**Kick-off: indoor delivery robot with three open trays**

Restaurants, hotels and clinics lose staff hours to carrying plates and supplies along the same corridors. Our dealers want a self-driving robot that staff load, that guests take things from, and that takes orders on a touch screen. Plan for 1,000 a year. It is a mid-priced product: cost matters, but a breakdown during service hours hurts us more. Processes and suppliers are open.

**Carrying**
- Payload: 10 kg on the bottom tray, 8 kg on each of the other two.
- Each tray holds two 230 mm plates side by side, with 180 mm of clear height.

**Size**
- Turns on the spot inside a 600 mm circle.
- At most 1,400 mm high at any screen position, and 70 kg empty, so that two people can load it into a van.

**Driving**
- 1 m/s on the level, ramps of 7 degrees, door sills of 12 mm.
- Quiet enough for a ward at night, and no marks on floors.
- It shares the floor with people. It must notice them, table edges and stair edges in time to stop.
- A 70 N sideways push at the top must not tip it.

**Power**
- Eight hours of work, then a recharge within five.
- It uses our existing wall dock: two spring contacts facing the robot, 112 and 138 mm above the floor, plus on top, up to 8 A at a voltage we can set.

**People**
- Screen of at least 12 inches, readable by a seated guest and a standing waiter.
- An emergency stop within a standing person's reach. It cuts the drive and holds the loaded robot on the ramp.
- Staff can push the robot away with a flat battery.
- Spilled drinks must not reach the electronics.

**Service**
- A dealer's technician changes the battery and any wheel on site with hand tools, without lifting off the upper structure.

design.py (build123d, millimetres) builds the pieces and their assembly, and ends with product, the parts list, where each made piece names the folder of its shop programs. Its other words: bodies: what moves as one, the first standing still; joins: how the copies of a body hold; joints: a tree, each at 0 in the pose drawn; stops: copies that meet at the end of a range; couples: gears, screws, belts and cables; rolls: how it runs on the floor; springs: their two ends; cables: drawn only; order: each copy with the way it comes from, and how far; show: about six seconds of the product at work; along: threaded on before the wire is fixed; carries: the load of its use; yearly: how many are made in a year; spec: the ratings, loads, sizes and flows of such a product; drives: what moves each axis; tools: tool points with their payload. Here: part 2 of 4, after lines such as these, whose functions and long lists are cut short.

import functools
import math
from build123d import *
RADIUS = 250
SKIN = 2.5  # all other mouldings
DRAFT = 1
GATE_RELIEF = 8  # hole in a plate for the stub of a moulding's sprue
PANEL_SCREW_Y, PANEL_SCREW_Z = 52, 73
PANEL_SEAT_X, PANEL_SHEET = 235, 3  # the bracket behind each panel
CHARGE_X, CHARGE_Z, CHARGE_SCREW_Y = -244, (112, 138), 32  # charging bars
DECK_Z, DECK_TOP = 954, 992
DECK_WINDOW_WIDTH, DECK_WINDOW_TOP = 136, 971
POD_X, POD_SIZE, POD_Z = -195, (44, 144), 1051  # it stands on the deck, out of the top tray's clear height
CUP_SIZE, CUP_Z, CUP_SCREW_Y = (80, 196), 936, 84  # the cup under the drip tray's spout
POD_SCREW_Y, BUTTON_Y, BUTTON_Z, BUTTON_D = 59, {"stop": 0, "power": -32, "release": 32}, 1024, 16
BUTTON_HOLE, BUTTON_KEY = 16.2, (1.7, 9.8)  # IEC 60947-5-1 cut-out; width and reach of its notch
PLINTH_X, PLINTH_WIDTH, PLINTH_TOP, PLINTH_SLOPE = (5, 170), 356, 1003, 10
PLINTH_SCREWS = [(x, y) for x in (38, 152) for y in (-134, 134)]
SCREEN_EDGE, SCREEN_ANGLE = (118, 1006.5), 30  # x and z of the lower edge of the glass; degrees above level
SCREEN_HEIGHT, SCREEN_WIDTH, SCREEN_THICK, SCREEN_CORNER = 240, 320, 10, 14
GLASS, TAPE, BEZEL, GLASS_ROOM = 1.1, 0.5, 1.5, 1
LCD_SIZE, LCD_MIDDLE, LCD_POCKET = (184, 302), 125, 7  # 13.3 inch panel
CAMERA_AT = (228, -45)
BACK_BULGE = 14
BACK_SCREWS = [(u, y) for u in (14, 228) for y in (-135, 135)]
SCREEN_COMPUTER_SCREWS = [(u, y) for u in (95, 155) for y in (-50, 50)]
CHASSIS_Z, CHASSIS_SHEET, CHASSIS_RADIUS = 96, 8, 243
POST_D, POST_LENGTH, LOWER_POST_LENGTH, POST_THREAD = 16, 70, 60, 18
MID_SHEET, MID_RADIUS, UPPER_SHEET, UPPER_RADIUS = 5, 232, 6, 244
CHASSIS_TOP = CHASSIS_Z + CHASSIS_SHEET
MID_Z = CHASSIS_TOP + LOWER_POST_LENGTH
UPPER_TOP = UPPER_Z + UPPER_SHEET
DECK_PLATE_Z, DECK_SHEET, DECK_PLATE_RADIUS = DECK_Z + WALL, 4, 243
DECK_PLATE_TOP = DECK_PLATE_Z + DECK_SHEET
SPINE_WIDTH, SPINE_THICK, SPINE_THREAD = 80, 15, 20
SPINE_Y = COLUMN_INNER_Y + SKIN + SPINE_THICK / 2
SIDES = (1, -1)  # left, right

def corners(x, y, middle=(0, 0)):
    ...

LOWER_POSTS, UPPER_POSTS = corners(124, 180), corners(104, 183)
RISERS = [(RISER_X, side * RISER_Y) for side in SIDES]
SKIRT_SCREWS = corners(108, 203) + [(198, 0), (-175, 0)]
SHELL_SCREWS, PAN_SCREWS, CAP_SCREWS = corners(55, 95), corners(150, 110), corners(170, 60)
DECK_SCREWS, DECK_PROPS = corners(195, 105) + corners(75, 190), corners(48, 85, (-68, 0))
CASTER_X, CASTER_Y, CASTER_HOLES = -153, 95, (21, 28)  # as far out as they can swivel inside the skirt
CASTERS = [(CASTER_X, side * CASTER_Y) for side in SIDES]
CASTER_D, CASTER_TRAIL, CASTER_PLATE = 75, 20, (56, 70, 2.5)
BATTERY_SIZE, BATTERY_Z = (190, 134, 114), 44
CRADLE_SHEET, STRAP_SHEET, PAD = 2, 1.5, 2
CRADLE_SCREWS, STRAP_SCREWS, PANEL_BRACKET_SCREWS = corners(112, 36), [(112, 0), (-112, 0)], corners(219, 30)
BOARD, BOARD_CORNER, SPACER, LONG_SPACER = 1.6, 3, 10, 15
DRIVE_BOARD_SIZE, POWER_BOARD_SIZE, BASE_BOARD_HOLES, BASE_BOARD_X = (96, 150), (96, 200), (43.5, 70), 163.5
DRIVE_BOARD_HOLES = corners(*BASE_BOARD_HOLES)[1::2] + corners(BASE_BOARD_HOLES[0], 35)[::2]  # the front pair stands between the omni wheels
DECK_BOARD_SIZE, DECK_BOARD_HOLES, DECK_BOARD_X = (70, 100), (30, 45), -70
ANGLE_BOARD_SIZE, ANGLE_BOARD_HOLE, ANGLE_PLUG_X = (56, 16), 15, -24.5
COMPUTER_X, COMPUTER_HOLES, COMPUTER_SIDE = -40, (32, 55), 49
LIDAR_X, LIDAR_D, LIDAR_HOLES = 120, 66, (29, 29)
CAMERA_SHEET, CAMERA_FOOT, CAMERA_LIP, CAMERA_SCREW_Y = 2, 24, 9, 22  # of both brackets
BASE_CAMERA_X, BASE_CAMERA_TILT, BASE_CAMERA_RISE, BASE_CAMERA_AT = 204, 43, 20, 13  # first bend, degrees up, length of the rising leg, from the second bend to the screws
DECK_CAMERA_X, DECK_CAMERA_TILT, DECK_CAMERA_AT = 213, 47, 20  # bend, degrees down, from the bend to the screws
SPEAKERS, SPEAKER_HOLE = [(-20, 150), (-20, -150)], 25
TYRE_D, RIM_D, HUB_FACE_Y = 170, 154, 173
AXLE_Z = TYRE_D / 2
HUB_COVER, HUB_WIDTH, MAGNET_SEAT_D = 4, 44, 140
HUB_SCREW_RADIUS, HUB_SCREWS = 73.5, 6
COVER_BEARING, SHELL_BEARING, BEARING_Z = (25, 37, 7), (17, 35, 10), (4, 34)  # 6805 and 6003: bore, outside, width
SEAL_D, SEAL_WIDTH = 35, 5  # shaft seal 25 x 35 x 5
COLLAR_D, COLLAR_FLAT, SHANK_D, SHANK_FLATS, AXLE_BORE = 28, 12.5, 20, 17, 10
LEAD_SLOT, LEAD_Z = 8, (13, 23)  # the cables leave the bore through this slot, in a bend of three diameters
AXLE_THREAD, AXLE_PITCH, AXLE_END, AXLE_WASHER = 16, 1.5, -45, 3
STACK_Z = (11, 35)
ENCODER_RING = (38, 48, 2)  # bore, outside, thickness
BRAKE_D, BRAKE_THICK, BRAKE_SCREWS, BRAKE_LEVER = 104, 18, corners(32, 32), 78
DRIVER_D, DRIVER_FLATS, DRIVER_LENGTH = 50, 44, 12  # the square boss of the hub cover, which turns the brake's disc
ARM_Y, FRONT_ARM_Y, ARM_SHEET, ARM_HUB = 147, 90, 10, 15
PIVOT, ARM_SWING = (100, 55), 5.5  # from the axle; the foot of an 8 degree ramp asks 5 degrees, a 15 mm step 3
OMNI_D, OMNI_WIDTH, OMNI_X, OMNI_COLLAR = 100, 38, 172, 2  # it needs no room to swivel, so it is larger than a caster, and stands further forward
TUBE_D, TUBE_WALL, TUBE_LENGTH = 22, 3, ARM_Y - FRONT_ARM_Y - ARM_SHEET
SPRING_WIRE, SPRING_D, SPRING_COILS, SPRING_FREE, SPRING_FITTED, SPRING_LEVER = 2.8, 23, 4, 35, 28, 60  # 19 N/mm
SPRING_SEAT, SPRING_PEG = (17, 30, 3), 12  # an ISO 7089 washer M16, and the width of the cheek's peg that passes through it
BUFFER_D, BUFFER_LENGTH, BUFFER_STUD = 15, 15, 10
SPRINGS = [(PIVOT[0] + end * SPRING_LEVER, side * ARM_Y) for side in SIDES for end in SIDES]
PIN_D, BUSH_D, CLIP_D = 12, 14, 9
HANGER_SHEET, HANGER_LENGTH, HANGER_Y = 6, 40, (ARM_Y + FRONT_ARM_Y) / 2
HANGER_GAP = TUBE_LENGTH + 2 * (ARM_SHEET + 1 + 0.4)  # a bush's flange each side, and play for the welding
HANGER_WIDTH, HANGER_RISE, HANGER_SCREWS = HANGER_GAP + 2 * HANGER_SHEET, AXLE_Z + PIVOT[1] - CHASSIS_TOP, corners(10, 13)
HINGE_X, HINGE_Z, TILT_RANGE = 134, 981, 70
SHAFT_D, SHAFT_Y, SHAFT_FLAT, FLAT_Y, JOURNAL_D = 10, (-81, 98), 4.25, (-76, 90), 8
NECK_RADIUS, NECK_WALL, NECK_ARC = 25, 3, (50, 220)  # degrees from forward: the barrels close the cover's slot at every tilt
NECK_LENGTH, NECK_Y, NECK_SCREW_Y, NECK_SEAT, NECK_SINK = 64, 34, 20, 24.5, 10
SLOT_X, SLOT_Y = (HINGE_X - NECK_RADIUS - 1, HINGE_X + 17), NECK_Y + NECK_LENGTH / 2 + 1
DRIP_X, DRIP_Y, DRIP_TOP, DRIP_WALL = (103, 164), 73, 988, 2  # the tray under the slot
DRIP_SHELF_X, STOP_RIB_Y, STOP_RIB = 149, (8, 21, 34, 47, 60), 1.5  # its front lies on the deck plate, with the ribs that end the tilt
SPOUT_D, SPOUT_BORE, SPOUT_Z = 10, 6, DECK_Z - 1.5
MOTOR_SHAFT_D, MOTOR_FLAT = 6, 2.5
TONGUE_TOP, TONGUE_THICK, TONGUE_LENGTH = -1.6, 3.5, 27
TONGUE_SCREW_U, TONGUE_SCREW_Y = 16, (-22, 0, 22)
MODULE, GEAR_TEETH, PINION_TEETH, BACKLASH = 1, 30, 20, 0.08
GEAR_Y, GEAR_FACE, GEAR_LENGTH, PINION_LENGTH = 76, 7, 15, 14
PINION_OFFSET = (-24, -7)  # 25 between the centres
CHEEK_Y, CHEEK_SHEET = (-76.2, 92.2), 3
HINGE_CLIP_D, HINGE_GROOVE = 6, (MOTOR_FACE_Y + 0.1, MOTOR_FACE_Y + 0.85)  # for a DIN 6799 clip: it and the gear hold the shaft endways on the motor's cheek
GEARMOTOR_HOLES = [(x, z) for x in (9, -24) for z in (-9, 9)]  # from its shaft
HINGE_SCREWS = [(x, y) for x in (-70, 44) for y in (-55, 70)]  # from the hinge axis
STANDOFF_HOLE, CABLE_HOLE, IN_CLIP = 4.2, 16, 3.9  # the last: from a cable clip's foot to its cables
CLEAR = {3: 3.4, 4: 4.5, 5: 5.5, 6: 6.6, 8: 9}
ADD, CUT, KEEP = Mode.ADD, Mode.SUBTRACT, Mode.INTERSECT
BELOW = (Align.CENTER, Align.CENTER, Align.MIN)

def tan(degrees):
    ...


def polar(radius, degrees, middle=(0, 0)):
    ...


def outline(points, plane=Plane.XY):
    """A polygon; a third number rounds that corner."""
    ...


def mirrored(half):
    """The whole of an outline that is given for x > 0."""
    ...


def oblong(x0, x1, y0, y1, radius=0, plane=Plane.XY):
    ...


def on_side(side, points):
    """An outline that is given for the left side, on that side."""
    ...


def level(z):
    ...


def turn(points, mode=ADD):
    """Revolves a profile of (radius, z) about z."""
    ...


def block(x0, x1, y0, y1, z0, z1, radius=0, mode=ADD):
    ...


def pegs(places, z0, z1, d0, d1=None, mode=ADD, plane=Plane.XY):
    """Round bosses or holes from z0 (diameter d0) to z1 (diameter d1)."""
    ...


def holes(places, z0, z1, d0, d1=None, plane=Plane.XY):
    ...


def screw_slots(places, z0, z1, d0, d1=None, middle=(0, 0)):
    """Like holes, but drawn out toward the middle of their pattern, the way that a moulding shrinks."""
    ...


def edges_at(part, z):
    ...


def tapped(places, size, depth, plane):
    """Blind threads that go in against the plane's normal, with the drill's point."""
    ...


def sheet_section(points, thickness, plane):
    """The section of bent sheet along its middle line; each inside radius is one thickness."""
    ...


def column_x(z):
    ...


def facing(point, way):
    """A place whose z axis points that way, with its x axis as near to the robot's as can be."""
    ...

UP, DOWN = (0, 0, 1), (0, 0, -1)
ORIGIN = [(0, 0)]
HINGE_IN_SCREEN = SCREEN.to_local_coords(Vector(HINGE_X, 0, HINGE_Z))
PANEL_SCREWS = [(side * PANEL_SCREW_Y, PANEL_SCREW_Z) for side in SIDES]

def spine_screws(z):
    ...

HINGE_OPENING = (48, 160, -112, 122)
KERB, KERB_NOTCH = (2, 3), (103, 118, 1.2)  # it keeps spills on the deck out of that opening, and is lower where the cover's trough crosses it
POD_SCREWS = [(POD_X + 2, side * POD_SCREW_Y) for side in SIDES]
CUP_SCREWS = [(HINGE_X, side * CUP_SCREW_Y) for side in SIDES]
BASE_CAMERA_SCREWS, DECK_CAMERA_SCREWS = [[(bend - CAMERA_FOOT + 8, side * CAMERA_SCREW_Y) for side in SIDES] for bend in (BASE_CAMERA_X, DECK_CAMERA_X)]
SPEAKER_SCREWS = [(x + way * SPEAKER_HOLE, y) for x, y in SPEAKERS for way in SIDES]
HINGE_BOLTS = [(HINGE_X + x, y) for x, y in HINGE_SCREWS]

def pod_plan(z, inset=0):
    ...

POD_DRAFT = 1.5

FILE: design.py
def button_holes():
    """Seen from behind."""
    width, reach = BUTTON_KEY
    with BuildSketch(Plane.YZ.offset(POD_X)) as sketch:
        with Locations(*[(y, BUTTON_Z) for y in BUTTON_Y.values()]):
            Circle(BUTTON_HOLE / 2)
            Rectangle(width, reach, align=(Align.CENTER, Align.MIN))
    return sketch.sketch


@functools.cache
def pod_body(inset=0):
    with BuildPart() as body:
        extrude(pod_plan(DECK_TOP, inset), POD_Z - inset - DECK_TOP, taper=POD_DRAFT)
        fillet(body.edges().group_by(Axis.Z)[-1], 3.2 - inset)
    return body.part


def make_pod():
    with BuildPart() as pod:
        add(pod_body())
        add(pod_body(SKIN), mode=CUT)
        pegs(POD_SCREWS, POD_Z - 1, DECK_TOP, 14.5, 12.5)  # screw wells
        holes(POD_SCREWS, POD_Z, DECK_TOP + SKIN, 10.5, 8.5)
        holes(POD_SCREWS, DECK_TOP, DECK_TOP + SKIN, 3.2)
        extrude(button_holes(), POD_SIZE[0], dir=(-1, 0, 0), mode=CUT)
    return pod.part


@functools.cache
def cup_body(inset=0):
    half, width = CUP_SIZE[0] / 2 - inset, CUP_SIZE[1] / 2 - inset
    with BuildPart() as body:
        extrude(oblong(HINGE_X - half, HINGE_X + half, -width, width, 8 - inset, level(DECK_Z)), CUP_Z + inset - DECK_Z, taper=POD_DRAFT)
        fillet(body.edges().group_by(Axis.Z)[0], 4 - inset)
    return body.part


def make_drip_cup():
    """It hangs under the deck and catches what the drip tray's spout lets out."""
    with BuildPart() as cup:
        add(cup_body())
        add(cup_body(SKIN), mode=CUT)
        pegs(CUP_SCREWS, CUP_Z + 1, DECK_Z, 11, 10)  # screw wells
        holes(CUP_SCREWS, CUP_Z, DECK_Z - SKIN, 7.5, 6.6)
        holes(CUP_SCREWS, DECK_Z - SKIN, DECK_Z, CLEAR[3])
    return cup.part


def plinth_block(top, inset):
    lean = math.degrees(math.atan(PLINTH_SLOPE / (PLINTH_TOP - DECK_TOP)))
    edge = inset / math.cos(math.radians(lean))
    with BuildPart() as body:
        extrude(oblong(PLINTH_X[0] + edge, PLINTH_X[1] - edge, edge - PLINTH_WIDTH / 2, PLINTH_WIDTH / 2 - edge, 50 - edge, level(DECK_TOP)), top - DECK_TOP, taper=lean)
    return body.part


@functools.cache
def plinth_body(inset=0):
    """The raised cover of the hinge, with the trough in which the screen's lower edge lies and the hump over which it sweeps."""
    x, bottom, half = SCREEN_EDGE[0], DECK_TOP + SKIN + 0.3 - inset, SCREEN_WIDTH / 2 + 2 + inset
    with BuildPart() as hump:
        pegs([(HINGE_X, HINGE_Z)], -PLINTH_WIDTH, PLINTH_WIDTH, 2 * (NECK_RADIUS - inset), plane=Plane.XZ)
        add(plinth_block(HINGE_Z + NECK_RADIUS + 1, inset), mode=KEEP)
    with BuildPart() as trough:
        loft([oblong(x - 8.5 - 0.3 * inset, x + 5, -half, half, 0, level(bottom)), oblong(x - 25 - 0.3 * inset, HINGE_X, -half - 1, half + 1, 0, level(bottom + 9.3))], ruled=True)
        fillet([edge for edge in trough.edges() if abs(edge.center().Y) > half - 1 and edge.center().Z < bottom + 9], SKIN / 2 + inset)  # at both ends
    with BuildPart() as body:
        add(plinth_block(PLINTH_TOP - inset, inset))
        if inset:
            fillet(edges_at(body, PLINTH_TOP - inset), inset)
        add(trough.part, mode=CUT)
        add(hump.part)
        if not inset:
            fillet(edges_at(body, bottom).filter_by(Axis.Y).sort_by(Axis.X)[-1], SKIN / 2)  # the root of the hump
    return body.part


def hinge_slot():
    return oblong(*SLOT_X, -SLOT_Y, SLOT_Y, 1, level(DECK_TOP))


def plinth_ribs():
    """Ribs beside and before the slot, from which a spill drops into the tray.."""
    front, near, far = SLOT_X[1] + 3.5, SLOT_Y + 1, SLOT_Y + 2.5
    with BuildPart() as ribs:
        for side in SIDES:
            extrude(oblong(SLOT_X[0] - 1, front + 1.5, *sorted((side * near, side * far)), 0, level(DECK_TOP + 0.5)), 15, taper=-0.6)
        extrude(oblong(front + 0.2, front + 1.4, -near, near, 0, level(PLINTH_TOP - SKIN - 2.8)), 4, taper=-0.6)
        add(plinth_body(1), mode=KEEP)
    return ribs.part


PLINTH_GATE = (80, 0)  # over the deck's opening


def make_plinth():
    with BuildPart() as plinth:
        add(plinth_body())
        add(plinth_body(SKIN), mode=CUT)
        add(plinth_ribs())
        extrude(hinge_slot(), 15, taper=-DRAFT, mode=CUT)
        for edge, way in zip(HINGE_OPENING[2:], (-1, 1)):  # over the deck's kerb
            block(*KERB_NOTCH[:2], *sorted((edge - way * 0.5, edge + way * (KERB[0] + 0.5))), DECK_TOP, DECK_TOP + KERB_NOTCH[2] + 0.2, mode=CUT)
        pegs(PLINTH_SCREWS, DECK_TOP, PLINTH_TOP - 1, 11, 11.5)  # screw wells
        holes(PLINTH_SCREWS, DECK_TOP + SKIN, PLINTH_TOP, 6.6, 7)
        holes(PLINTH_SCREWS, DECK_TOP, DECK_TOP + SKIN, 3.2)
        pegs([PLINTH_GATE], DECK_TOP, PLINTH_TOP - 1, 3.2, 3.5)  # the stub of the sprue
    return plinth.part


def drip_basin(front, floor, inset):
    with BuildPart() as basin:
        extrude(oblong(DRIP_X[0] + inset, front - inset, inset - DRIP_Y, DRIP_Y - inset, 5 - inset, level(DRIP_TOP)), floor + inset - DRIP_TOP, taper=DRAFT)
        fillet(edges_at(basin, floor + inset), 1.5 * DRIP_WALL - inset)
    return basin.part


def drip_body(inset=0):
    with BuildPart() as body:
        add([drip_basin(DRIP_X[1], DECK_PLATE_TOP, inset), drip_basin(DRIP_SHELF_X, DECK_PLATE_Z, inset)])
    return body.part


def stop_ribs():
    """The barrels' front edges land on them at the end of the tilt, so a hand that forces the screen bears on the deck plate and not on the cover."""
    landing, hinge, foot = NECK_ARC[0] - TILT_RANGE, (HINGE_X, HINGE_Z), DECK_PLATE_TOP + DRIP_WALL / 2
    (x0, z0), (x1, _) = polar(NECK_RADIUS - NECK_WALL - 2, landing, hinge), polar(NECK_RADIUS + 5.5, landing, hinge)
    with BuildPart() as ribs:
        with BuildSketch(level(foot)):
            with Locations(*[((x0 + x1) / 2, side * y) for side in SIDES for y in STOP_RIB_Y]):
                Rectangle(x1 - x0, STOP_RIB)
        extrude(amount=z0 - foot - 0.5, taper=0.6)
        extrude(outline([hinge, polar(2 * NECK_RADIUS, landing, hinge), polar(2 * NECK_RADIUS, 0, hinge)], Plane.XZ), DRIP_Y, both=True, mode=CUT)
    return ribs.part


def drip_shaft_slots():
    slot = mirrored([(SHAFT_D / 2 + 1.5, DRIP_TOP + 1), (SHAFT_D / 2 + 0.6, HINGE_Z - SHAFT_D / 2 - 0.6, SHAFT_D / 2)])
    with BuildPart() as slots:
        extrude(Pos(HINGE_X, 0, 0) * outline(slot, Plane.XZ), DRIP_Y + 3, both=True)
    return slots.part


def drip_lead_slot():
    """The screen's plug passes it."""
    with BuildPart() as slot:
        extrude(outline(mirrored([(9, DRIP_TOP + 1), (7.5, DECK_PLATE_Z + 9, 3)]), Plane.YZ.offset(DRIP_X[0])), 2 * DRIP_WALL, both=True)
    return slot.part


def make_drip_tray():
    """It stands on the deck's floor in a window of the plate, and leads what passes the hinge's slot out under the deck.."""
    with BuildPart() as tray:
        add(drip_body())
        add(drip_body(DRIP_WALL), mode=CUT)
        add(stop_ribs())
        pegs([(HINGE_X, 0)], SPOUT_Z, DECK_PLATE_Z, SPOUT_D - 0.2, SPOUT_D)
        holes([(HINGE_X, 0)], SPOUT_Z, DECK_PLATE_Z + DRIP_WALL, SPOUT_BORE, SPOUT_BORE + 0.3)
        add([drip_shaft_slots(), drip_lead_slot()], mode=CUT)
    return tray.part


# ---------------------------------------------------------------- screen: x up the glass, z out of it
def screen_plan(z, inset=0):
    return oblong(inset, SCREEN_HEIGHT - inset, inset - SCREEN_WIDTH / 2, SCREEN_WIDTH / 2 - inset, SCREEN_CORNER - inset, level(z))


TONGUE_SCREWS = [(TONGUE_SCREW_U, side * NECK_Y + y) for side in SIDES for y in TONGUE_SCREW_Y]
FRAME_POCKETS = {  # x0, x1, y0, y1, corner radius, depth
    "glass rebate": (BEZEL, SCREEN_HEIGHT - BEZEL, BEZEL - SCREEN_WIDTH / 2, SCREEN_WIDTH / 2 - BEZEL, SCREEN_CORNER - BEZEL, GLASS + TAPE),
    "tongue seat": (-10, TONGUE_LENGTH + 3, -NECK_Y - NECK_LENGTH / 2 - 3, NECK_Y + NECK_LENGTH / 2 + 3, 5, TONGUE_THICK - TONGUE_TOP),
    "panel pocket": (LCD_MIDDLE - LCD_SIZE[0] / 2 - 1.5, LCD_MIDDLE + LCD_SIZE[0] / 2 + 1.5, -LCD_SIZE[1] / 2 - 2, LCD_SIZE[1] / 2 + 2, 5, LCD_POCKET),
    "cable channel": (-10, 40, -5, 5, 4.5, 8.5),
    "camera pocket": (210, CAMERA_AT[0] + 7, CAMERA_AT[1] - 18, CAMERA_AT[1] + 18, 5, LCD_POCKET),
    "cable window": (36, 80, -90, 90, 8, SCREEN_THICK),
    "upper window": (170, 205, -90, 90, 8, SCREEN_THICK),
}


def make_screen_frame():
    with BuildPart() as frame:
        extrude(screen_plan(0), -SCREEN_THICK)
        for x0, x1, y0, y1, radius, depth in FRAME_POCKETS.values():
            block(x0, x1, y0, y1, -depth, 0, radius, CUT)
        holes(TONGUE_SCREWS, -SCREEN_THICK, 0, 4)
        holes(BACK_SCREWS + SCREEN_COMPUTER_SCREWS, -SCREEN_THICK, 0, 3)
    return frame.part


def make_display_tape():
    """Double-sided foam tape, the bed of the cover glass.."""
    _, top, right, left, radius, _ = FRAME_POCKETS["panel pocket"]
    with BuildPart() as tape:
        extrude(screen_plan(0, BEZEL + 0.3), TAPE)
        block(10, top, right, left, 0, TAPE, radius, CUT)
        holes([CAMERA_AT], 0, TAPE, 9)
    return tape.part


@functools.cache
def back_bulge(inset=0):
    """The hump over the interaction computer."""
    root = -SCREEN_THICK - SKIN + inset
    with BuildPart() as bulge:
        extrude(oblong(22 + inset, SCREEN_HEIGHT - 18 - inset, inset - 112, 112 - inset, 40 - inset, level(root)), -BACK_BULGE, taper=62)
    return bulge.part


@functools.cache
def back_body():
    with BuildPart() as body:
        extrude(screen_plan(-SCREEN_THICK, 0.3), -SKIN, taper=30)
        add(back_bulge())
    return body.part


def make_screen_back():
    crown, middle = -SCREEN_THICK - SKIN - BACK_BULGE, (SCREEN_HEIGHT / 2, 0)
    with BuildPart() as back:
        add(back_body())
        add(back_bulge(SKIN), mode=CUT)
        screw_slots(BACK_SCREWS, -SCREEN_THICK - SKIN, -SCREEN_THICK, CLEAR[3], middle=middle)
        screw_slots(BACK_SCREWS, -SCREEN_THICK - SKIN, -SCREEN_THICK - SKIN + 1.7, 6.8, CLEAR[3], middle)
        with BuildSketch(level(crown)):  # vents
            with Locations(middle), GridLocations(110, 8, 2, 13):
                SlotOverall(18, 3)
        extrude(amount=SKIN + 0.1, mode=CUT)
    return back.part


# ---------------------------------------------------------------- frame plates
CASTER_SCREWS = [hole for caster in CASTERS for hole in corners(*CASTER_HOLES, caster)]
DRIVE_SPACERS, POWER_SPACERS = [(BASE_BOARD_X + x, y) for x, y in DRIVE_BOARD_HOLES], corners(*BASE_BOARD_HOLES, (-BASE_BOARD_X, 0))
LIDAR_SPACERS = corners(*LIDAR_HOLES, (LIDAR_X, 0))
COMPUTER_SCREWS = corners(*COMPUTER_HOLES, (COMPUTER_X, 0))
HANGER_BOLTS = [(PIVOT[0] + x, side * HANGER_Y + y) for side in SIDES for x, y in HANGER_SCREWS]
DECK_STANDOFFS = corners(*DECK_BOARD_HOLES, (DECK_BOARD_X, 0))
CAMERA_NOTCH = 36
TAPPED = {  # thread size: places
    "chassis": {6: CASTER_SCREWS + HANGER_BOLTS, 5: CRADLE_SCREWS + STRAP_SCREWS, 4: SKIRT_SCREWS + PANEL_BRACKET_SCREWS, 3: DRIVE_SPACERS + POWER_SPACERS},
    "mid plate": {4: SHELL_SCREWS + BASE_CAMERA_SCREWS + SPRINGS, 3: LIDAR_SPACERS + COMPUTER_SCREWS},
    "upper plate": {4: CAP_SCREWS},
    "deck plate": {4: HINGE_BOLTS + DECK_CAMERA_SCREWS, 3: SPEAKER_SCREWS + CUP_SCREWS},
}
WHEEL_OPENING = [(79, 100, 12), (79, 169, 5), (95, 169, 5), (95, RADIUS), (-95, RADIUS), (-95, 169, 5), (-60, 169, 5), (-60, 100, 12)]  # for wheel, brake, cheek and cables
OMNI_OPENING = [(138, 42, 8), (215, 42, 8), (215, 86, 8), (195, 86, 3), (195, 99, 5), (124, 99, 5), (124, 81, 5), (138, 81, 5)]  # for the omni wheel and its arm
PLUG_WINDOWS = [(-205, -94, -62, 62), (108, 142, -64, 20)]  # over the power board and the drive board's supply: room for the plugs and the bends of their leads
CABLE_X = SPINE_WIDTH / 2 + IN_CLIP


def make_chassis():
    with BuildPart() as plate:
        with BuildSketch():
            Circle(CHASSIS_RADIUS)
            add(oblong(-RADIUS, CHARGE_X + 6, -RADIUS, RADIUS), mode=CUT)  # the seat of the charging bars stands behind it
            RectangleRounded(BATTERY_SIZE[0] + 12, BATTERY_SIZE[1] + 2, 3, mode=CUT)
            add([outline(on_side(side, opening)) for side in SIDES for opening in (WHEEL_OPENING, OMNI_OPENING)], mode=CUT)
        extrude(amount=CHASSIS_SHEET)
        holes(LOWER_POSTS, 0, CHASSIS_SHEET, CLEAR[8])
        for size, places in TAPPED["chassis"].items():
            holes(places, 0, CHASSIS_SHEET, size)
    return plate.part


def make_mid_plate():
    with BuildPart() as plate:
        with BuildSketch():
            Circle(MID_RADIUS)
            with Locations(*[(0, side * (HUB_FACE_Y + 37)) for side in SIDES]):
                RectangleRounded(124, 80, 6, mode=CUT)
            add(oblong(BASE_CAMERA_X, RADIUS, -CAMERA_NOTCH, CAMERA_NOTCH, 4), mode=CUT)
            add([oblong(*window, 8) for window in PLUG_WINDOWS], mode=CUT)
            with Locations(*[(x + 3, y) for x, y in RISERS]):  # the tower's plugs drop through these
                RectangleRounded(22, 22, 5, mode=CUT)
        extrude(amount=MID_SHEET)
        holes(LOWER_POSTS + UPPER_POSTS, 0, MID_SHEET, CLEAR[8])
        for size, places in TAPPED["mid plate"].items():
            holes(places, 0, MID_SHEET, size)
    return plate.part


def make_upper_plate():
    with BuildPart() as plate:
        with BuildSketch():
            Circle(UPPER_RADIUS)
            with Locations((90, 0), (-90, 0)):
                RectangleRounded(110, 170, 25, mode=CUT)
        extrude(amount=UPPER_SHEET)
        holes(UPPER_POSTS, 0, UPPER_SHEET, CLEAR[8])
        holes(RISERS, 0, UPPER_SHEET, CABLE_HOLE)
        holes(ORIGIN, 0, UPPER_SHEET, GATE_RELIEF)
        holes(spine_screws(UPPER_TOP), 0, UPPER_SHEET, CLEAR[6])
        holes(PAN_SCREWS, 0, UPPER_SHEET, CLEAR[4])
        holes(CAP_SCREWS, 0, UPPER_SHEET, 4)
    return plate.part


def make_deck_plate():
    with BuildPart() as plate:
        with BuildSketch():
            Circle(DECK_PLATE_RADIUS)
            add(oblong(HINGE_X - 90, HINGE_X - 5, CHEEK_Y[1] - 0.2, CHEEK_Y[1] + 32, 4), mode=CUT)  # the tilt motor dips into it
            add(oblong(-185, -120, -70, 70, 15), mode=CUT)
            add(oblong(DECK_CAMERA_X + 3, RADIUS + 9, -DECK_WINDOW_WIDTH / 2 - 6, DECK_WINDOW_WIDTH / 2 + 6, 4), mode=CUT)
            add(oblong(DRIP_X[0], DRIP_SHELF_X, -DRIP_Y, DRIP_Y, 4), mode=CUT)
        extrude(amount=DECK_SHEET)
        holes(spine_screws(DECK_PLATE_Z), 0, DECK_SHEET, CLEAR[6])
        for x, y in corners(CABLE_X, SPINE_Y + 10, (column_x(DECK_PLATE_Z), 0))[1::2]:
            block(x - 4.5, x + 4.5, y - 18, y + 18, 0, DECK_SHEET, 4, CUT)
        screw_slots(DECK_SCREWS, 0, DECK_SHEET, CLEAR[3])
        holes(ORIGIN, 0, DECK_SHEET, GATE_RELIEF)
        holes(SPEAKERS, 0, DECK_SHEET, 36)
        holes(DECK_STANDOFFS, 0, DECK_SHEET, STANDOFF_HOLE)
        for size, places in TAPPED["deck plate"].items():
            holes(places, 0, DECK_SHEET, size)
    return plate.part


def frame_post(length):
    with BuildPart() as post:
        Cylinder(POST_D / 2, length, align=BELOW)
        chamfer(post.edges().filter_by(GeomType.CIRCLE), 0.5)
        tapped(ORIGIN, 8, POST_THREAD, level(length))
        tapped(ORIGIN, 8, POST_THREAD, Plane(facing((0, 0, 0), DOWN)))
    return post.part


def make_post():
    return frame_post(POST_LENGTH)


def make_lower_post():
    return frame_post(LOWER_POST_LENGTH)


def make_cradle():
    """Screwed under the chassis, so that the battery comes out downward. Its origin is the middle of its floor's underside."""
    wall, flange = BATTERY_SIZE[0] / 2 + 0.5 + CRADLE_SHEET / 2, CHASSIS_Z - BATTERY_Z + CRADLE_SHEET / 2
    with BuildPart() as cradle:
        extrude(sheet_section(mirrored([(122, flange), (wall, flange), (wall, CRADLE_SHEET / 2)]), CRADLE_SHEET, Plane.XZ), 48, both=True)
        holes(CRADLE_SCREWS, 0, flange + CRADLE_SHEET, CLEAR[5])
    return cradle.part


def make_panel_bracket():
    """Its origin lies under the middle of the chassis."""
    upright, foot = PANEL_SEAT_X - PANEL_SHEET / 2, -PANEL_SHEET / 2
    with BuildPart() as bracket:
        extrude(sheet_section([(211, foot), (upright, foot), (upright, PANEL_SCREW_Z - 7 - CHASSIS_Z)], PANEL_SHEET, Plane.XZ), PANEL_SCREW_Y + 8, both=True)
        for side in SIDES:  # room for the omni wheels
            block(200, 219, *sorted((side * 41, side * 70)), -PANEL_SHEET, 0, 3, CUT)
        holes(PANEL_BRACKET_SCREWS[::2], -PANEL_SHEET, 0, CLEAR[4])
        holes([(y, z - CHASSIS_Z) for y, z in PANEL_SCREWS], PANEL_SEAT_X - PANEL_SHEET, PANEL_SEAT_X, 3, plane=Plane.YZ)
    return bracket.part


PAD_Z = BATTERY_Z + BATTERY_SIZE[2]


def make_strap():
    wall, top = BATTERY_SIZE[0] / 2 + 4, PAD_Z + PAD - CHASSIS_TOP + STRAP_SHEET / 2
    with BuildPart() as strap:
        extrude(sheet_section(mirrored([(122, STRAP_SHEET / 2), (wall, STRAP_SHEET / 2), (wall, top)]), STRAP_SHEET, Plane.XZ), 15, both=True)
        holes(STRAP_SCREWS, 0, STRAP_SHEET, CLEAR[5])
    return strap.part


def make_battery_pad():
    """Foam, 3 thick, which the strap squeezes to 2."""
    with BuildPart() as pad:
        block(-80, 80, -14, 14, 0, PAD + 1, 3)
    return pad.part


def camera_seat(screws, degrees):
    """On a bracket's face, from the place of the screws on the sheet's middle line; z is the camera's view, so far above level."""
    (x, z), (forward, up) = screws, polar(1, degrees)
    return Plane((x, 0, z), x_dir=(up, 0, -forward), z_dir=(forward, 0, up)).offset(CAMERA_SHEET / 2)


CAMERA_SCREWS, CAMERA_BEND = [(0, side * CAMERA_SCREW_Y) for side in SIDES], (0, CAMERA_SHEET / 2)
CAMERA_RIDGE = polar(BASE_CAMERA_RISE, BASE_CAMERA_TILT, CAMERA_BEND)
BASE_SEAT = camera_seat(polar(BASE_CAMERA_AT, BASE_CAMERA_TILT - 90, CAMERA_RIDGE), BASE_CAMERA_TILT)
DECK_SEAT = camera_seat(polar(DECK_CAMERA_AT, 90 - DECK_CAMERA_TILT, CAMERA_BEND), -DECK_CAMERA_TILT)


def camera_bracket(legs, seat):
    """Its origin lies under the foot's bend."""
    with BuildPart() as bracket:
        extrude(sheet_section([(-CAMERA_FOOT, CAMERA_SHEET / 2), CAMERA_BEND, *legs], CAMERA_SHEET, Plane.XZ), 30, both=True)
        holes([(x - BASE_CAMERA_X, y) for x, y in BASE_CAMERA_SCREWS], 0, CAMERA_SHEET, CLEAR[4])
        holes(CAMERA_SCREWS, -CAMERA_SHEET, 0, CLEAR[3], plane=seat)
    return bracket.part


def make_base_camera_bracket():
    """It holds the lenses 3 behind the bevel's window."""
    return camera_bracket([CAMERA_RIDGE, polar(BASE_CAMERA_AT + CAMERA_LIP, BASE_CAMERA_TILT - 90, CAMERA_RIDGE)], BASE_SEAT)


def make_deck_camera_bracket():
    """It holds the lenses 3 behind the deck's pane."""
    return camera_bracket([polar(DECK_CAMERA_AT + CAMERA_LIP, 90 - DECK_CAMERA_TILT, CAMERA_BEND)], DECK_SEAT)


# ---------------------------------------------------------------- suspension, drawn about the axle
SPRING_Z = MID_Z - SPRING_FITTED
OMNI_AXLE = (OMNI_X, OMNI_D / 2 - AXLE_Z)


def make_arm_cheek():
    """The outer plate of a rocker. Each of its pegs centres a spring, and meets a rubber buffer at the end of the swing."""
    (x, z), reach, seat, half = PIVOT, BRAKE_SCREWS[0][0] + 9, SPRING_Z - SPRING_SEAT[2] - AXLE_Z, SPRING_PEG / 2
    near, far = SPRING_LEVER - SPRING_SEAT[1] / 2 - 2, SPRING_LEVER + SPRING_SEAT[1] / 2
    peg_top = MID_Z - BUFFER_LENGTH - AXLE_Z - (SPRING_LEVER + half) * tan(ARM_SWING)
    side = [(-reach, -reach, 9), (reach + 4, -reach, 20), (x - 24, z - 22, 8), (x + far, seat - 11, 4), (x + far, seat), (x + near, seat, 3), (x + 14, z + ARM_HUB, 20),
            (x - 28, z + ARM_HUB, 12), (x - near, seat, 3), (-reach, seat, 9)]
    with BuildPart() as cheek:
        extrude(outline(side), ARM_SHEET)
        for middle in (x - SPRING_LEVER, x + SPRING_LEVER):
            block(middle - half, middle + half, seat - 2, peg_top, 0, ARM_SHEET, 1)
        with BuildSketch():  # takes the axle by its flats
            Circle(SHANK_D / 2 + 0.1)
            Rectangle(SHANK_FLATS + 0.2, SHANK_D + 1, mode=KEEP)
            Rectangle(SHANK_FLATS + 0.2, reach + 1, align=(Align.CENTER, Align.MAX))  # open downward, so that the wheel drops out with its motor
        extrude(amount=ARM_SHEET, mode=CUT)
        holes([PIVOT], 0, ARM_SHEET, BUSH_D)
        holes(BRAKE_SCREWS, 0, ARM_SHEET, CLEAR[4])
    return cheek.part


def make_front_arm():
    """The inner plate of a rocker, which carries the omni wheel."""
    (x, z), (wheel_x, wheel_z) = PIVOT, OMNI_AXLE
    side = [(x - ARM_HUB, z - ARM_HUB, 12), (x + 26, z - 22, 8), (wheel_x - 11, wheel_z - 14, 12), (wheel_x + 20, wheel_z - 14, 12), (x + 47, z + 7, 25), (x - ARM_HUB, z + ARM_HUB, 12)]
    with BuildPart() as arm:
        extrude(outline(side), ARM_SHEET)
        holes([PIVOT], 0, ARM_SHEET, BUSH_D)
        holes([OMNI_AXLE], 0, ARM_SHEET, CLEAR[8])
    return arm.part


def make_pivot_tube():
    """Welded between the two plates, in a jig."""
    return ring(TUBE_D - 2 * TUBE_WALL, TUBE_D, 0, TUBE_LENGTH)


def make_rocker_spring():
    return ring(SPRING_D - 2 * SPRING_WIRE, SPRING_D, 0, SPRING_FITTED)


def make_hanger():
    """A fork that stands on the chassis; its origin lies under the middle of the pin."""
    leg, top, half = (HANGER_GAP + HANGER_SHEET) / 2, HANGER_RISE + 14, HANGER_LENGTH / 2
    with BuildPart() as hanger:
        extrude(sheet_section(mirrored([(leg, top), (leg, HANGER_SHEET / 2)]), HANGER_SHEET, Plane.YZ), half, both=True)
        extrude(outline(mirrored([(half, 0), (half, top, 12)]), Plane.XZ), HANGER_WIDTH, both=True, mode=KEEP)
        holes([(0, HANGER_RISE)], -HANGER_WIDTH, HANGER_WIDTH, PIN_D, plane=Plane.XZ)
        holes(HANGER_SCREWS, 0, HANGER_SHEET, CLEAR[6])
    return hanger.part


PIN_RADIUS, PIN_GROOVE = PIN_D / 2 - 0.02, (HANGER_WIDTH + 0.4, HANGER_WIDTH + 1.55)  # for a DIN 6799 clip
PIN_LENGTH, PIN_HEAD = HANGER_WIDTH + 3.7, (16, 3)
PIN_PROFILE = [(PIN_RADIUS - 0.5, PIN_LENGTH), (PIN_RADIUS, PIN_LENGTH - 0.5), (PIN_RADIUS, 0), (PIN_HEAD[0] / 2, 0), (PIN_HEAD[0] / 2, -PIN_HEAD[1])]


def make_pivot_pin():
    with BuildPart() as pin:
        turn([(0, PIN_LENGTH), *PIN_PROFILE, (0, -PIN_HEAD[1])])
        turn([(CLIP_D / 2, PIN_GROOVE[0]), (PIN_D, PIN_GROOVE[0]), (PIN_D, PIN_GROOVE[1]), (CLIP_D / 2, PIN_GROOVE[1])], CUT)
    return pin.part


def ring(bore, outside, z0, z1):
    with BuildPart() as part:
        turn([(bore / 2, z0), (outside / 2, z0), (outside / 2, z1), (bore / 2, z1)])
    return part.part


# ---------------------------------------------------------------- hub motor: z runs outward from the hub's inner face
AXLE_SHOULDER = ARM_Y + ARM_SHEET / 2 - HUB_FACE_Y
ARM_BACK = AXLE_SHOULDER - ARM_SHEET
SHANK_END = ARM_BACK + 1
COLLAR_Z = (BEARING_Z[0] + COVER_BEARING[2], BEARING_Z[1] - 1)
AXLE_TIP = BEARING_Z[1] + SHELL_BEARING[2]
COVER_SEAT, SHELL_SEAT = COVER_BEARING[0] / 2 - 0.007, SHELL_BEARING[0] / 2 - 0.006  # radii, g6: the inner rings stand still, and slide on
COLLAR_SEAT, ABUTMENT = COLLAR_D / 2 + 0.015, 11  # radii: a press fit, and the step that meets the 6003's inner ring

AXLE_INBOARD = [(AXLE_THREAD / 2 - 1, AXLE_END), (AXLE_THREAD / 2, AXLE_END + 1), (AXLE_THREAD / 2, SHANK_END), (SHANK_D / 2 - 0.5, SHANK_END), (SHANK_D / 2, SHANK_END + 0.5),
                (SHANK_D / 2, AXLE_SHOULDER), (COVER_SEAT - 0.3, AXLE_SHOULDER), (COVER_SEAT, AXLE_SHOULDER + 1), (COVER_SEAT, COLLAR_Z[0]), (COLLAR_SEAT, COLLAR_Z[0])]
AXLE_OUTBOARD = [(SHELL_SEAT - 0.5, AXLE_TIP), (SHELL_SEAT, AXLE_TIP - 0.5), (SHELL_SEAT, BEARING_Z[1]), (ABUTMENT, BEARING_Z[1]), (ABUTMENT, COLLAR_Z[1]), (COLLAR_D / 2 - 0.4, COLLAR_Z[1]), (COLLAR_SEAT, COLLAR_Z[1] - 0.4)]
AXLE_RELIEF = (AXLE_THREAD - 2.2, 2.5)  # diameter, width
BORE_END = LEAD_Z[1] + 1
BORE_TIP = BORE_END + AXLE_BORE / 2 * tan(20)
STATOR_HUB_Z, STATOR_WEB, STATOR_RING = (23, 32), 5, 38
CABLE_Z = STATOR_HUB_Z[0] - IN_CLIP  # the cables lie in a clip on the stator's web, where nothing turns


def make_axle():
    """Both cables pass in one braided sleeve."""
    with BuildPart() as axle:
        turn([(AXLE_BORE / 2, AXLE_END), *AXLE_INBOARD, *AXLE_OUTBOARD[::-1], (0, AXLE_TIP), (0, BORE_TIP), (AXLE_BORE / 2, BORE_END)])
        add(ring(AXLE_RELIEF[0], SHANK_D, SHANK_END - AXLE_RELIEF[1], SHANK_END), mode=CUT)
        block(SHANK_FLATS / 2, SHANK_D, -SHANK_D, SHANK_D, SHANK_END, AXLE_SHOULDER, mode=CUT)
        block(-SHANK_D, -SHANK_FLATS / 2, -SHANK_D, SHANK_D, SHANK_END, AXLE_SHOULDER, mode=CUT)
        block(COLLAR_FLAT, COLLAR_D, -COLLAR_D, COLLAR_D, STATOR_HUB_Z[0], COLLAR_Z[1], mode=CUT)  # keys and stops the stator
        with BuildSketch(Plane.YZ):
            with Locations((0, sum(LEAD_Z) / 2)):
                SlotOverall(LEAD_Z[1] - LEAD_Z[0], LEAD_SLOT, rotation=90)
        extrude(amount=-COLLAR_D, mode=CUT)
    return axle.part


HUB_BOLTS = [polar(HUB_SCREW_RADIUS, 360 * k / HUB_SCREWS) for k in range(HUB_SCREWS)]
JACKING_HOLES = [polar(HUB_SCREW_RADIUS, angle) for angle in (90, 270)]  # M4 screws in these lift the cover off
BOSS_RADIUS, HUB_FLOOR, HUB_THREAD = 22, HUB_WIDTH - 4, 8
COVER_HOUSING, SHELL_HOUSING = COVER_BEARING[1] / 2 - 0.006, SHELL_BEARING[1] / 2 - 0.006  # radii, M7, and retaining compound: the outer rings turn under the load
SEAT_FLOOR = AXLE_TIP + 0.2  # end play, so that the cover's screws can't preload the bearings
RING_RECESS, RING_BOSS = ENCODER_RING[1] / 2 + 0.025, ENCODER_RING[1] / 2 + 3  # radii; the recess is bored with the bearing's seat
ENCODER_Z = (BEARING_Z[1] - 0.5 - ENCODER_RING[2], BEARING_Z[1] - 0.5)


def hub_profile(stock=0):
    """The shell's section; with stock, that of its casting."""
    rim, seat, bore, taper = RIM_D / 2 + stock, MAGNET_SEAT_D / 2 - stock, SHELL_HOUSING - stock, stock / 3
    mouth = [(rim + 2 * taper, HUB_COVER - stock), (seat + taper, HUB_COVER - stock)] if stock else [(rim, HUB_COVER), (seat + 0.5, HUB_COVER), (seat, HUB_COVER + 0.5)]
    face, floor = (z - stock for z in ENCODER_Z)
    recess = [(RING_RECESS - stock + 0.3, face), (RING_RECESS - stock, floor), (bore + taper / 2, floor)] if stock else \
        [(RING_RECESS + 0.3, face), (RING_RECESS, face + 0.3), (RING_RECESS, floor), (bore + 0.5, floor), (bore, BEARING_Z[1])]
    return [(0, AXLE_TIP + 5), (BOSS_RADIUS, AXLE_TIP + 5, 3), (BOSS_RADIUS + 5, HUB_WIDTH, 3), (rim, HUB_WIDTH), *mouth, (seat - taper, STACK_Z[1] - stock), (seat - 3 + stock, STACK_Z[1] - stock),
            (seat - 3.3 + stock, HUB_FLOOR, 2), (RING_BOSS + 0.5, HUB_FLOOR, 2), (RING_BOSS, face), *recess, (bore, SEAT_FLOOR - stock), (14.2, SEAT_FLOOR - stock), (14, AXLE_TIP + 1), (0, AXLE_TIP + 1)]


def make_hub_shell(stock=0):
    with BuildPart() as shell:
        turn(hub_profile(stock))
        if not stock:
            tapped(HUB_BOLTS, 3, HUB_THREAD, Plane(facing((0, 0, HUB_COVER), DOWN)))
    return shell.part


SPIGOT, DRIVER_ROOT = MAGNET_SEAT_D / 2 - 0.04, -2  # the spigot is turned to f7, for the H7 seat in the shell


def cover_profile(stock=0):
    rim, bore, seal, top = RIM_D / 2, COVER_HOUSING - stock, SEAL_D / 2 - stock, COLLAR_Z[0] + stock
    lead = [(bore + 0.4, top)] if stock else [(bore + 0.5, top), (bore, top - 0.5)]
    spigot = [(SPIGOT + stock + 0.2, HUB_COVER + stock), (SPIGOT + stock, HUB_COVER + 3)] if stock else [(SPIGOT, HUB_COVER), (SPIGOT, HUB_COVER + 2.5), (SPIGOT - 0.5, HUB_COVER + 3)]
    return [(seal - stock / 2, -DRIVER_LENGTH), (DRIVER_D / 2 - 0.5, -DRIVER_LENGTH), (DRIVER_D / 2, 0, 1.5), (rim, 0), (rim - 0.2, HUB_COVER + stock), *spigot, (SPIGOT - 3, HUB_COVER + 3), (SPIGOT - 3.5, HUB_COVER, 1.5),
            (BOSS_RADIUS + 1.2, HUB_COVER, 2), (BOSS_RADIUS + 0.7, top), *lead, (bore, BEARING_Z[0] + stock), (seal, BEARING_Z[0] + stock)]


def make_hub_cover(stock=0):
    with BuildPart() as cover:
        turn(cover_profile(stock))
        if not stock:
            with BuildSketch(level(DRIVER_ROOT)):
                Circle(DRIVER_D)
                Rectangle(DRIVER_FLATS, DRIVER_FLATS, mode=CUT)
            extrude(amount=-DRIVER_LENGTH, mode=CUT)
            holes(HUB_BOLTS, 0, HUB_COVER, CLEAR[3])
            holes(JACKING_HOLES, 0, HUB_COVER, 4)
    return cover.part


def make_tyre():
    crown, middle = TYRE_D / 2, (HUB_COVER + HUB_WIDTH) / 2
    with BuildPart() as tyre:
        turn([(RIM_D / 2, HUB_COVER), (crown - 0.6, HUB_COVER, 4), (crown, middle), (crown - 0.6, HUB_WIDTH, 4), (RIM_D / 2, HUB_WIDTH)])
    return tyre.part


HEAD_Y, HEAD_WIDTH = (-31, -19.5), 18


def make_stator():
    """Wound stack of 24 teeth on an aluminium carrier, with a window that locates the encoder's head."""
    (face, back), web, hub = STATOR_HUB_Z, STATOR_HUB_Z[0] + STATOR_WEB, COLLAR_D / 2 + 4
    with BuildPart() as stator:
        turn([(COLLAR_D / 2, face), (STATOR_RING, face), (STATOR_RING, STACK_Z[0]), (62.5, STACK_Z[0]), (62.5, STACK_Z[1]), (STATOR_RING, STACK_Z[1]), (STATOR_RING, web), (hub, web), (hub, back), (COLLAR_D / 2, back)])
        block(COLLAR_FLAT + 0.02, COLLAR_D / 2 + 1, -7, 7, face, back)
        block(-HEAD_WIDTH / 2 - 0.05, HEAD_WIDTH / 2 + 0.05, HEAD_Y[0] - 0.05, HEAD_Y[1] + 0.05, face, web, 2, CUT)
        with BuildSketch(level(STACK_Z[0] - 3)):  # coil ends
            with PolarLocations(51, 24):
                RectangleRounded(17, 9, 3)
        extrude(amount=STACK_Z[1] - STACK_Z[0] + 6)
    return stator.part


def make_rotor():
    return ring(126, MAGNET_SEAT_D - 0.06, *STACK_Z)


def make_encoder_ring():
    return ring(*ENCODER_RING[:2], *ENCODER_Z)


def make_encoder_head():
    """Its flange lies on the stator's web and sets the gap of 1 to the ring."""
    with BuildPart() as head:
        block(-HEAD_WIDTH / 2, HEAD_WIDTH / 2, *HEAD_Y, STATOR_HUB_Z[0], ENCODER_Z[0] - 1, 2)
        block(-HEAD_WIDTH / 2 - 3, HEAD_WIDTH / 2 + 3, HEAD_Y[0] - 2, HEAD_Y[1] + 2, STATOR_HUB_Z[0] - 2, STATOR_HUB_Z[0], 2)
    return head.part


DISC_D, DISC_Z, BRAKE_THREAD = 84, (1 - DRIVER_LENGTH, 6 - DRIVER_LENGTH), 7


def make_brake():
    """Magnet, springs, armature and outer plate, drawn released. Its bore centres it on the axle. Its lever, reached behind the rear panel, lifts it by hand and stays over."""
    bore, neck, room, front, (low, high) = COVER_BEARING[0] / 2 + 0.05, DRIVER_D / 2 + 2, DISC_D / 2 + 1, AXLE_SHOULDER + BRAKE_THICK, DISC_Z
    with BuildPart() as brake:
        turn([(bore, AXLE_SHOULDER), (BRAKE_D / 2, AXLE_SHOULDER), (BRAKE_D / 2, front), (neck, front), (neck, high + 0.1), (room, high + 0.1), (room, low - 0.1), (neck, low - 0.1), (neck, low - 2), (bore, low - 2)])
        extrude(Rot(0, 0, 135) * oblong(BRAKE_D / 2 - 5, BRAKE_LEVER, -4, 4, 3, level(low)), high - low)
        holes(BRAKE_SCREWS, AXLE_SHOULDER, AXLE_SHOULDER + BRAKE_THREAD, 4)
    return brake.part


def make_brake_disc():
    """It floats on the square boss of the hub cover."""
    with BuildPart() as disc:
        pegs(ORIGIN, *DISC_Z, DISC_D)
        with BuildSketch(level(DISC_Z[0])):
            Circle(DRIVER_D / 2 + 0.6)
            Rectangle(DRIVER_FLATS + 0.1, DRIVER_FLATS + 0.1, mode=KEEP)
        extrude(amount=DISC_Z[1] - DISC_Z[0], mode=CUT)
    return disc.part


# ---------------------------------------------------------------- screen hinge, drawn about its axis
def neck_section():
    """x up the glass, y out of it: an open barrel with the tongue that enters the screen. Its fork drops over the shaft, onto the flat."""
    top, tip, half, inside = TONGUE_TOP - HINGE_IN_SCREEN.Z, TONGUE_LENGTH - HINGE_IN_SCREEN.X, SHAFT_D / 2 + 0.2, NECK_RADIUS - NECK_WALL
    with BuildSketch() as barrel:  # upright, x to the rear
        Circle(NECK_RADIUS)
        Circle(inside, mode=CUT)
        add(outline([(0, 0), *[polar(3 * NECK_RADIUS, 180 - angle) for angle in (NECK_ARC[0], sum(NECK_ARC) / 2, NECK_ARC[1])]]), mode=KEEP)
        add(outline(mirrored([(half, SHAFT_FLAT, 1), (half, -5), (half + 1, -8), (half + NECK_WALL, -8), (half + NECK_WALL, 7, 3), (half, 11, 3), (half, inside + 1)])))
        fillet(barrel.vertices().group_by(Axis.Y)[-1], 1.5)
    with BuildSketch() as neck:
        add(barrel.sketch, rotation=-SCREEN_ANGLE)
        add(oblong(inside - 1.5, tip, top - TONGUE_THICK, top, 0.5))
    return neck.sketch


NECK_HOLES = [(TONGUE_SCREW_U - HINGE_IN_SCREEN.X, y) for y in TONGUE_SCREW_Y]
NECK_SCREWS, NECK_UPRIGHT = [(0, side * NECK_SCREW_Y) for side in SIDES], Plane(Rot(0, SCREEN_ANGLE, 0))


def make_neck():
    top = TONGUE_TOP - HINGE_IN_SCREEN.Z
    with BuildPart() as neck:
        extrude(Plane.XZ * neck_section(), NECK_LENGTH / 2, both=True)
        holes(NECK_HOLES, top - TONGUE_THICK, top, CLEAR[4])
        holes(NECK_HOLES, top, top - 2.25, 9, CLEAR[4])
        holes(NECK_SCREWS, 0, NECK_RADIUS, CLEAR[4], plane=NECK_UPRIGHT)
        holes(NECK_SCREWS, NECK_RADIUS, NECK_SEAT - 2.25, NECK_SINK, CLEAR[4], plane=NECK_UPRIGHT)
    return neck.part


SHAFT_RADIUS, JOURNAL_RADIUS = SHAFT_D / 2 - 0.02, JOURNAL_D / 2 - 0.02
SHAFT_THREADS = [side * NECK_Y + y for side in SIDES for _, y in NECK_SCREWS]
MAGNET_D, MAGNET_THICK = 6, 3  # magnetised across its diameter, as the angle sensor needs


def shaft_profile(stock=0):
    """From the thin end, which passes through the motor's cheek."""
    (start, end), step, radius, journal = SHAFT_Y, FLAT_Y[1], SHAFT_RADIUS + stock, JOURNAL_RADIUS + stock
    return [(journal - 0.5, end), (journal, end - 0.5), (journal, step), (radius - 0.5, step), (radius, step - 0.5), (radius, start + 0.5), (radius - 0.5, start)]


def make_hinge_shaft():
    with BuildPart() as shaft:
        turn([(0, SHAFT_Y[1]), *shaft_profile(), (0, SHAFT_Y[0])])
        add(ring(HINGE_CLIP_D, SHAFT_D, *HINGE_GROOVE), mode=CUT)
        holes(ORIGIN, SHAFT_Y[0], SHAFT_Y[0] + MAGNET_THICK, MAGNET_D + 0.1)
        block(SHAFT_FLAT, SHAFT_D, -SHAFT_D, SHAFT_D, *FLAT_Y, mode=CUT)
        holes([(0, y) for y in SHAFT_THREADS], -SHAFT_D, SHAFT_D, 4, plane=Plane.YZ)
    return shaft.part


def tooth_outline(teeth):
    """Involute teeth of 20 degrees; one points along +x."""
    pitch = MODULE * teeth / 2
    base, root, tip = pitch * math.cos(math.radians(20)), pitch - 1.25 * MODULE, pitch + MODULE

    def half_angle(radius):
        angle = math.acos(min(base / radius, 1))
        return math.degrees((math.pi * MODULE / 2 - BACKLASH) / (2 * pitch) + tan(20) - math.radians(20) - math.tan(angle) + angle)

    radii = [max(base, root) + (tip - max(base, root)) * k / 4 for k in range(5)]
    with BuildSketch() as sketch:
        with BuildLine():
            for k in range(teeth):
                angle, foot = 360 * k / teeth, half_angle(base)
                Line(polar(root, angle - foot), polar(radii[0], angle - foot))
                Spline(*[polar(r, angle - half_angle(r)) for r in radii])
                RadiusArc(polar(tip, angle - half_angle(tip)), polar(tip, angle + half_angle(tip)), -tip)
                Spline(*[polar(r, angle + half_angle(r)) for r in radii[::-1]])
                Line(polar(radii[0], angle + foot), polar(root, angle + foot))
                RadiusArc(polar(root, angle + foot), polar(root, angle + 360 / teeth - foot), -root)
        make_face()
    return sketch.sketch


SPUR = {  # teeth, bore, flat, hub, length, set screw
    "gear": (GEAR_TEETH, SHAFT_D, SHAFT_FLAT, 20, GEAR_LENGTH, 4),
    "pinion": (PINION_TEETH, MOTOR_SHAFT_D, MOTOR_FLAT, 16, PINION_LENGTH, 3),
}


def d_bore(bore, flat):
    with BuildSketch() as sketch:
        Circle(bore / 2)
        add(oblong(flat + 0.02, bore, -bore, bore), mode=CUT)
    return sketch.sketch


def spur(teeth, bore, flat, hub, length, screw):
    """The flat in its bore carries the torque; the set screw takes up the play and sets it along the shaft."""
    with BuildPart() as wheel:
        extrude(tooth_outline(teeth), GEAR_FACE)
        pegs(ORIGIN, GEAR_FACE, length, hub)
        extrude(d_bore(bore, flat), length, mode=CUT)
        holes([(0, (GEAR_FACE + length) / 2)], 0, hub, screw, plane=Plane.YZ)
    return wheel.part


def make_tilt_gear():
    return spur(*SPUR["gear"])


def make_pinion():
    return spur(*SPUR["pinion"])


GEARMOTOR_SCREWS = [(PINION_OFFSET[0] + x, PINION_OFFSET[1] + z) for x, z in GEARMOTOR_HOLES]
ANGLE_STANDOFFS = [(way * ANGLE_BOARD_HOLE, 0) for way in SIDES]
HINGE_FLOOR = DECK_PLATE_TOP - HINGE_Z
CHEEK_SIDE = [(-78, HINGE_FLOOR), (52, HINGE_FLOOR), (52, 2, 5), (12, 11, 8), (-10, 11, 8), (-18, 7.5, 8), (-78, 7.5, 5)]


def make_hinge_bracket():
    """The right cheek, with two arms that reach across to the motor's cheek."""
    right, floor = CHEEK_Y[0] - CHEEK_SHEET / 2, HINGE_FLOOR + CHEEK_SHEET / 2
    with BuildPart() as bracket:
        extrude(sheet_section([(right, 20), (right, floor), (CHEEK_Y[1], floor)], CHEEK_SHEET, Plane.YZ), 80, both=True)
        extrude(oblong(-58, 32, HINGE_FLOOR - 9, HINGE_FLOOR + 3 * CHEEK_SHEET, 2, Plane.XZ), 100, both=True, mode=CUT)  # the drip tray and the gears lie between the arms
        extrude(outline(CHEEK_SIDE, Plane.XZ), 100, both=True, mode=KEEP)
        holes(HINGE_SCREWS, HINGE_FLOOR, HINGE_FLOOR + CHEEK_SHEET, CLEAR[4])
        holes(ORIGIN, 0, 100, SHAFT_D + 2, plane=Plane.XZ)
        holes(ANGLE_STANDOFFS, 0, 100, STANDOFF_HOLE, plane=Plane.XZ)
    return bracket.part


def make_motor_cheek():
    with BuildPart() as cheek:
        extrude(outline(CHEEK_SIDE), CHEEK_SHEET)
        holes(ORIGIN, 0, CHEEK_SHEET, JOURNAL_D + 2)
        holes([PINION_OFFSET], 0, CHEEK_SHEET, 9)
        holes(GEARMOTOR_SCREWS, 0, CHEEK_SHEET, CLEAR[3])
    return cheek.part


# ---------------------------------------------------------------- circuit boards
def circuit_board(size, screws):
    with BuildPart() as board:
        block(-size[0] / 2, size[0] / 2, -size[1] / 2, size[1] / 2, 0, BOARD, BOARD_CORNER)
        holes(screws, 0, BOARD, 3.2)
    return board.part


def make_power_board():
    return circuit_board(POWER_BOARD_SIZE, corners(*BASE_BOARD_HOLES))


def make_drive_board():
    return circuit_board(DRIVE_BOARD_SIZE, DRIVE_BOARD_HOLES)


def make_deck_board():
    return circuit_board(DECK_BOARD_SIZE, corners(*DECK_BOARD_HOLES))


def make_angle_board():
    return circuit_board(ANGLE_BOARD_SIZE, ANGLE_STANDOFFS)


# ---------------------------------------------------------------- bought units, drawn by their outsides
CASTER_RACE = CHASSIS_Z - 9


def make_caster_plate():
    length, width, thick = CASTER_PLATE
    with BuildPart() as plate:
        block(-length / 2, length / 2, -width / 2, width / 2, CHASSIS_Z - thick, CHASSIS_Z, 6)
        pegs(ORIGIN, CASTER_RACE, CHASSIS_Z - thick, 44)
        pegs(ORIGIN, CASTER_RACE - 6, CASTER_RACE, 12)
        pegs(ORIGIN, CASTER_RACE - 8, CASTER_RACE - 6, 18)
        holes(corners(*CASTER_HOLES), CASTER_RACE, CHASSIS_Z, CLEAR[6])
    return plate.part


def make_caster_fork():
    axle = (-CASTER_TRAIL, CASTER_D / 2)
    with BuildPart() as fork:
        pegs(ORIGIN, CASTER_RACE - 11, CASTER_RACE - 0.05, 44)
        extrude(outline([(18, CASTER_RACE - 11), (-20, CASTER_RACE - 11), (axle[0] - 14, axle[1] + 6, 10), (axle[0] - 2, axle[1] - 16, 10), (14, 56, 12)], Plane.XZ), 5.8, both=True)
        holes(ORIGIN, CASTER_RACE - 5.95, CASTER_RACE, 12.1)
        holes(ORIGIN, CASTER_RACE - 8.1, CASTER_RACE - 5.95, 18.2)
        holes([axle], -9, 9, 8.1, plane=Plane.XZ)
    return fork.part


def make_caster_wheel():
    tread = CASTER_D / 2
    with BuildPart() as wheel:
        half = [(0, 20), (tread - 8, 20), (tread - 7, 22), (tread, 22, 4), (tread, 6, 3), (4, 6)]
        turn(half + [(p[0], -p[1], *p[2:]) for p in half[::-1]])
    return wheel.part


OMNI_ROLLERS, ROLLER_D, ROLLER_LENGTH, OMNI_THREAD = 8, 18, 26, 16


def make_omni_wheel():
    """Two staggered rows of rollers, which let it run sideways."""
    tread, half, row = OMNI_D / 2, ROLLER_LENGTH / 2, OMNI_WIDTH / 4
    axis = tread - ROLLER_D / 2
    with BuildPart() as roller:
        with BuildSketch():
            Circle(tread)
            add(oblong(axis, OMNI_D, -half, half), mode=KEEP)
        revolve(axis=Axis((axis, 0, 0), (0, 1, 0)))
    with BuildPart() as wheel:
        add(ring(14.1, 2 * axis - ROLLER_D + 10, -OMNI_WIDTH / 2, OMNI_WIDTH / 2))
        add(ring(22.4, 56, 6 - OMNI_WIDTH / 2, -OMNI_WIDTH / 2), mode=CUT)
        for z, start in ((row, 0), (-row, 180 / OMNI_ROLLERS)):
            with Locations((0, 0, z)), PolarLocations(0, OMNI_ROLLERS, start):
                add(roller.part)
            with BuildSketch(level(z)):
                with PolarLocations(axis - 3, OMNI_ROLLERS, start + 180 / OMNI_ROLLERS):
                    Rectangle(16, 8)
            extrude(amount=4, both=True)
    return wheel.part


def make_omni_axle():
    end, head = OMNI_WIDTH / 2 + OMNI_COLLAR, 5.9 - OMNI_WIDTH / 2
    with BuildPart() as axle:
        turn([(0, head - 4), (11, head - 4), (11, head), (7, head), (7, OMNI_WIDTH / 2 + 0.1), (11, OMNI_WIDTH / 2 + 0.1), (11, end), (0, end)])
        holes(ORIGIN, end - OMNI_THREAD, end, 8)
    return axle.part


def make_buffer():
    with BuildPart() as buffer:
        turn([(0, -BUFFER_STUD), (2, -BUFFER_STUD), (2, 0), (BUFFER_D / 2, 0), (BUFFER_D / 2, BUFFER_LENGTH, 0.5), (0, BUFFER_LENGTH)])
    return buffer.part


BATTERY_SOCKET = (-BATTERY_SIZE[0] / 2 - 5.5, 45, 88)  # its leads leave upward


def make_battery():
    length, width, height = BATTERY_SIZE
    with BuildPart() as battery:
        Box(length, width, height, align=BELOW)
        fillet(battery.edges(), 4)
        x, y, z = BATTERY_SOCKET
        block(x, -length / 2, y - 14, y + 14, z - 10, z)
    return battery.part


def make_lidar():
    with BuildPart() as lidar:
        block(-35, 35, -35, 35, 0, 3, 6)
        turn([(0, 3), (LIDAR_D / 2, 3), (LIDAR_D / 2, 20), (LIDAR_D / 2 - 1, 21), (LIDAR_D / 2 - 2, 41, 3), (0, 41)])
        block(-40, -30, -5, 5, 3, 9)
        holes(corners(*LIDAR_HOLES), 0, 3, CLEAR[3])
    return lidar.part


def make_computer():
    """It lies on the mid plate, which takes its heat. Its ports are latching JST GH headers on its two short sides; all their leads stay in the base."""
    with BuildPart() as computer:
        block(-37, 37, -60, 60, 0, 3, 4)
        block(-37, 37, -COMPUTER_SIDE, COMPUTER_SIDE, 3, 14, 3)
        with Locations((0, 0, 14)), GridLocations(6, 0, 11, 1):
            Box(2, 90, 5, align=BELOW)
        holes(corners(*COMPUTER_HOLES), 0, 3, CLEAR[3])
    return computer.part
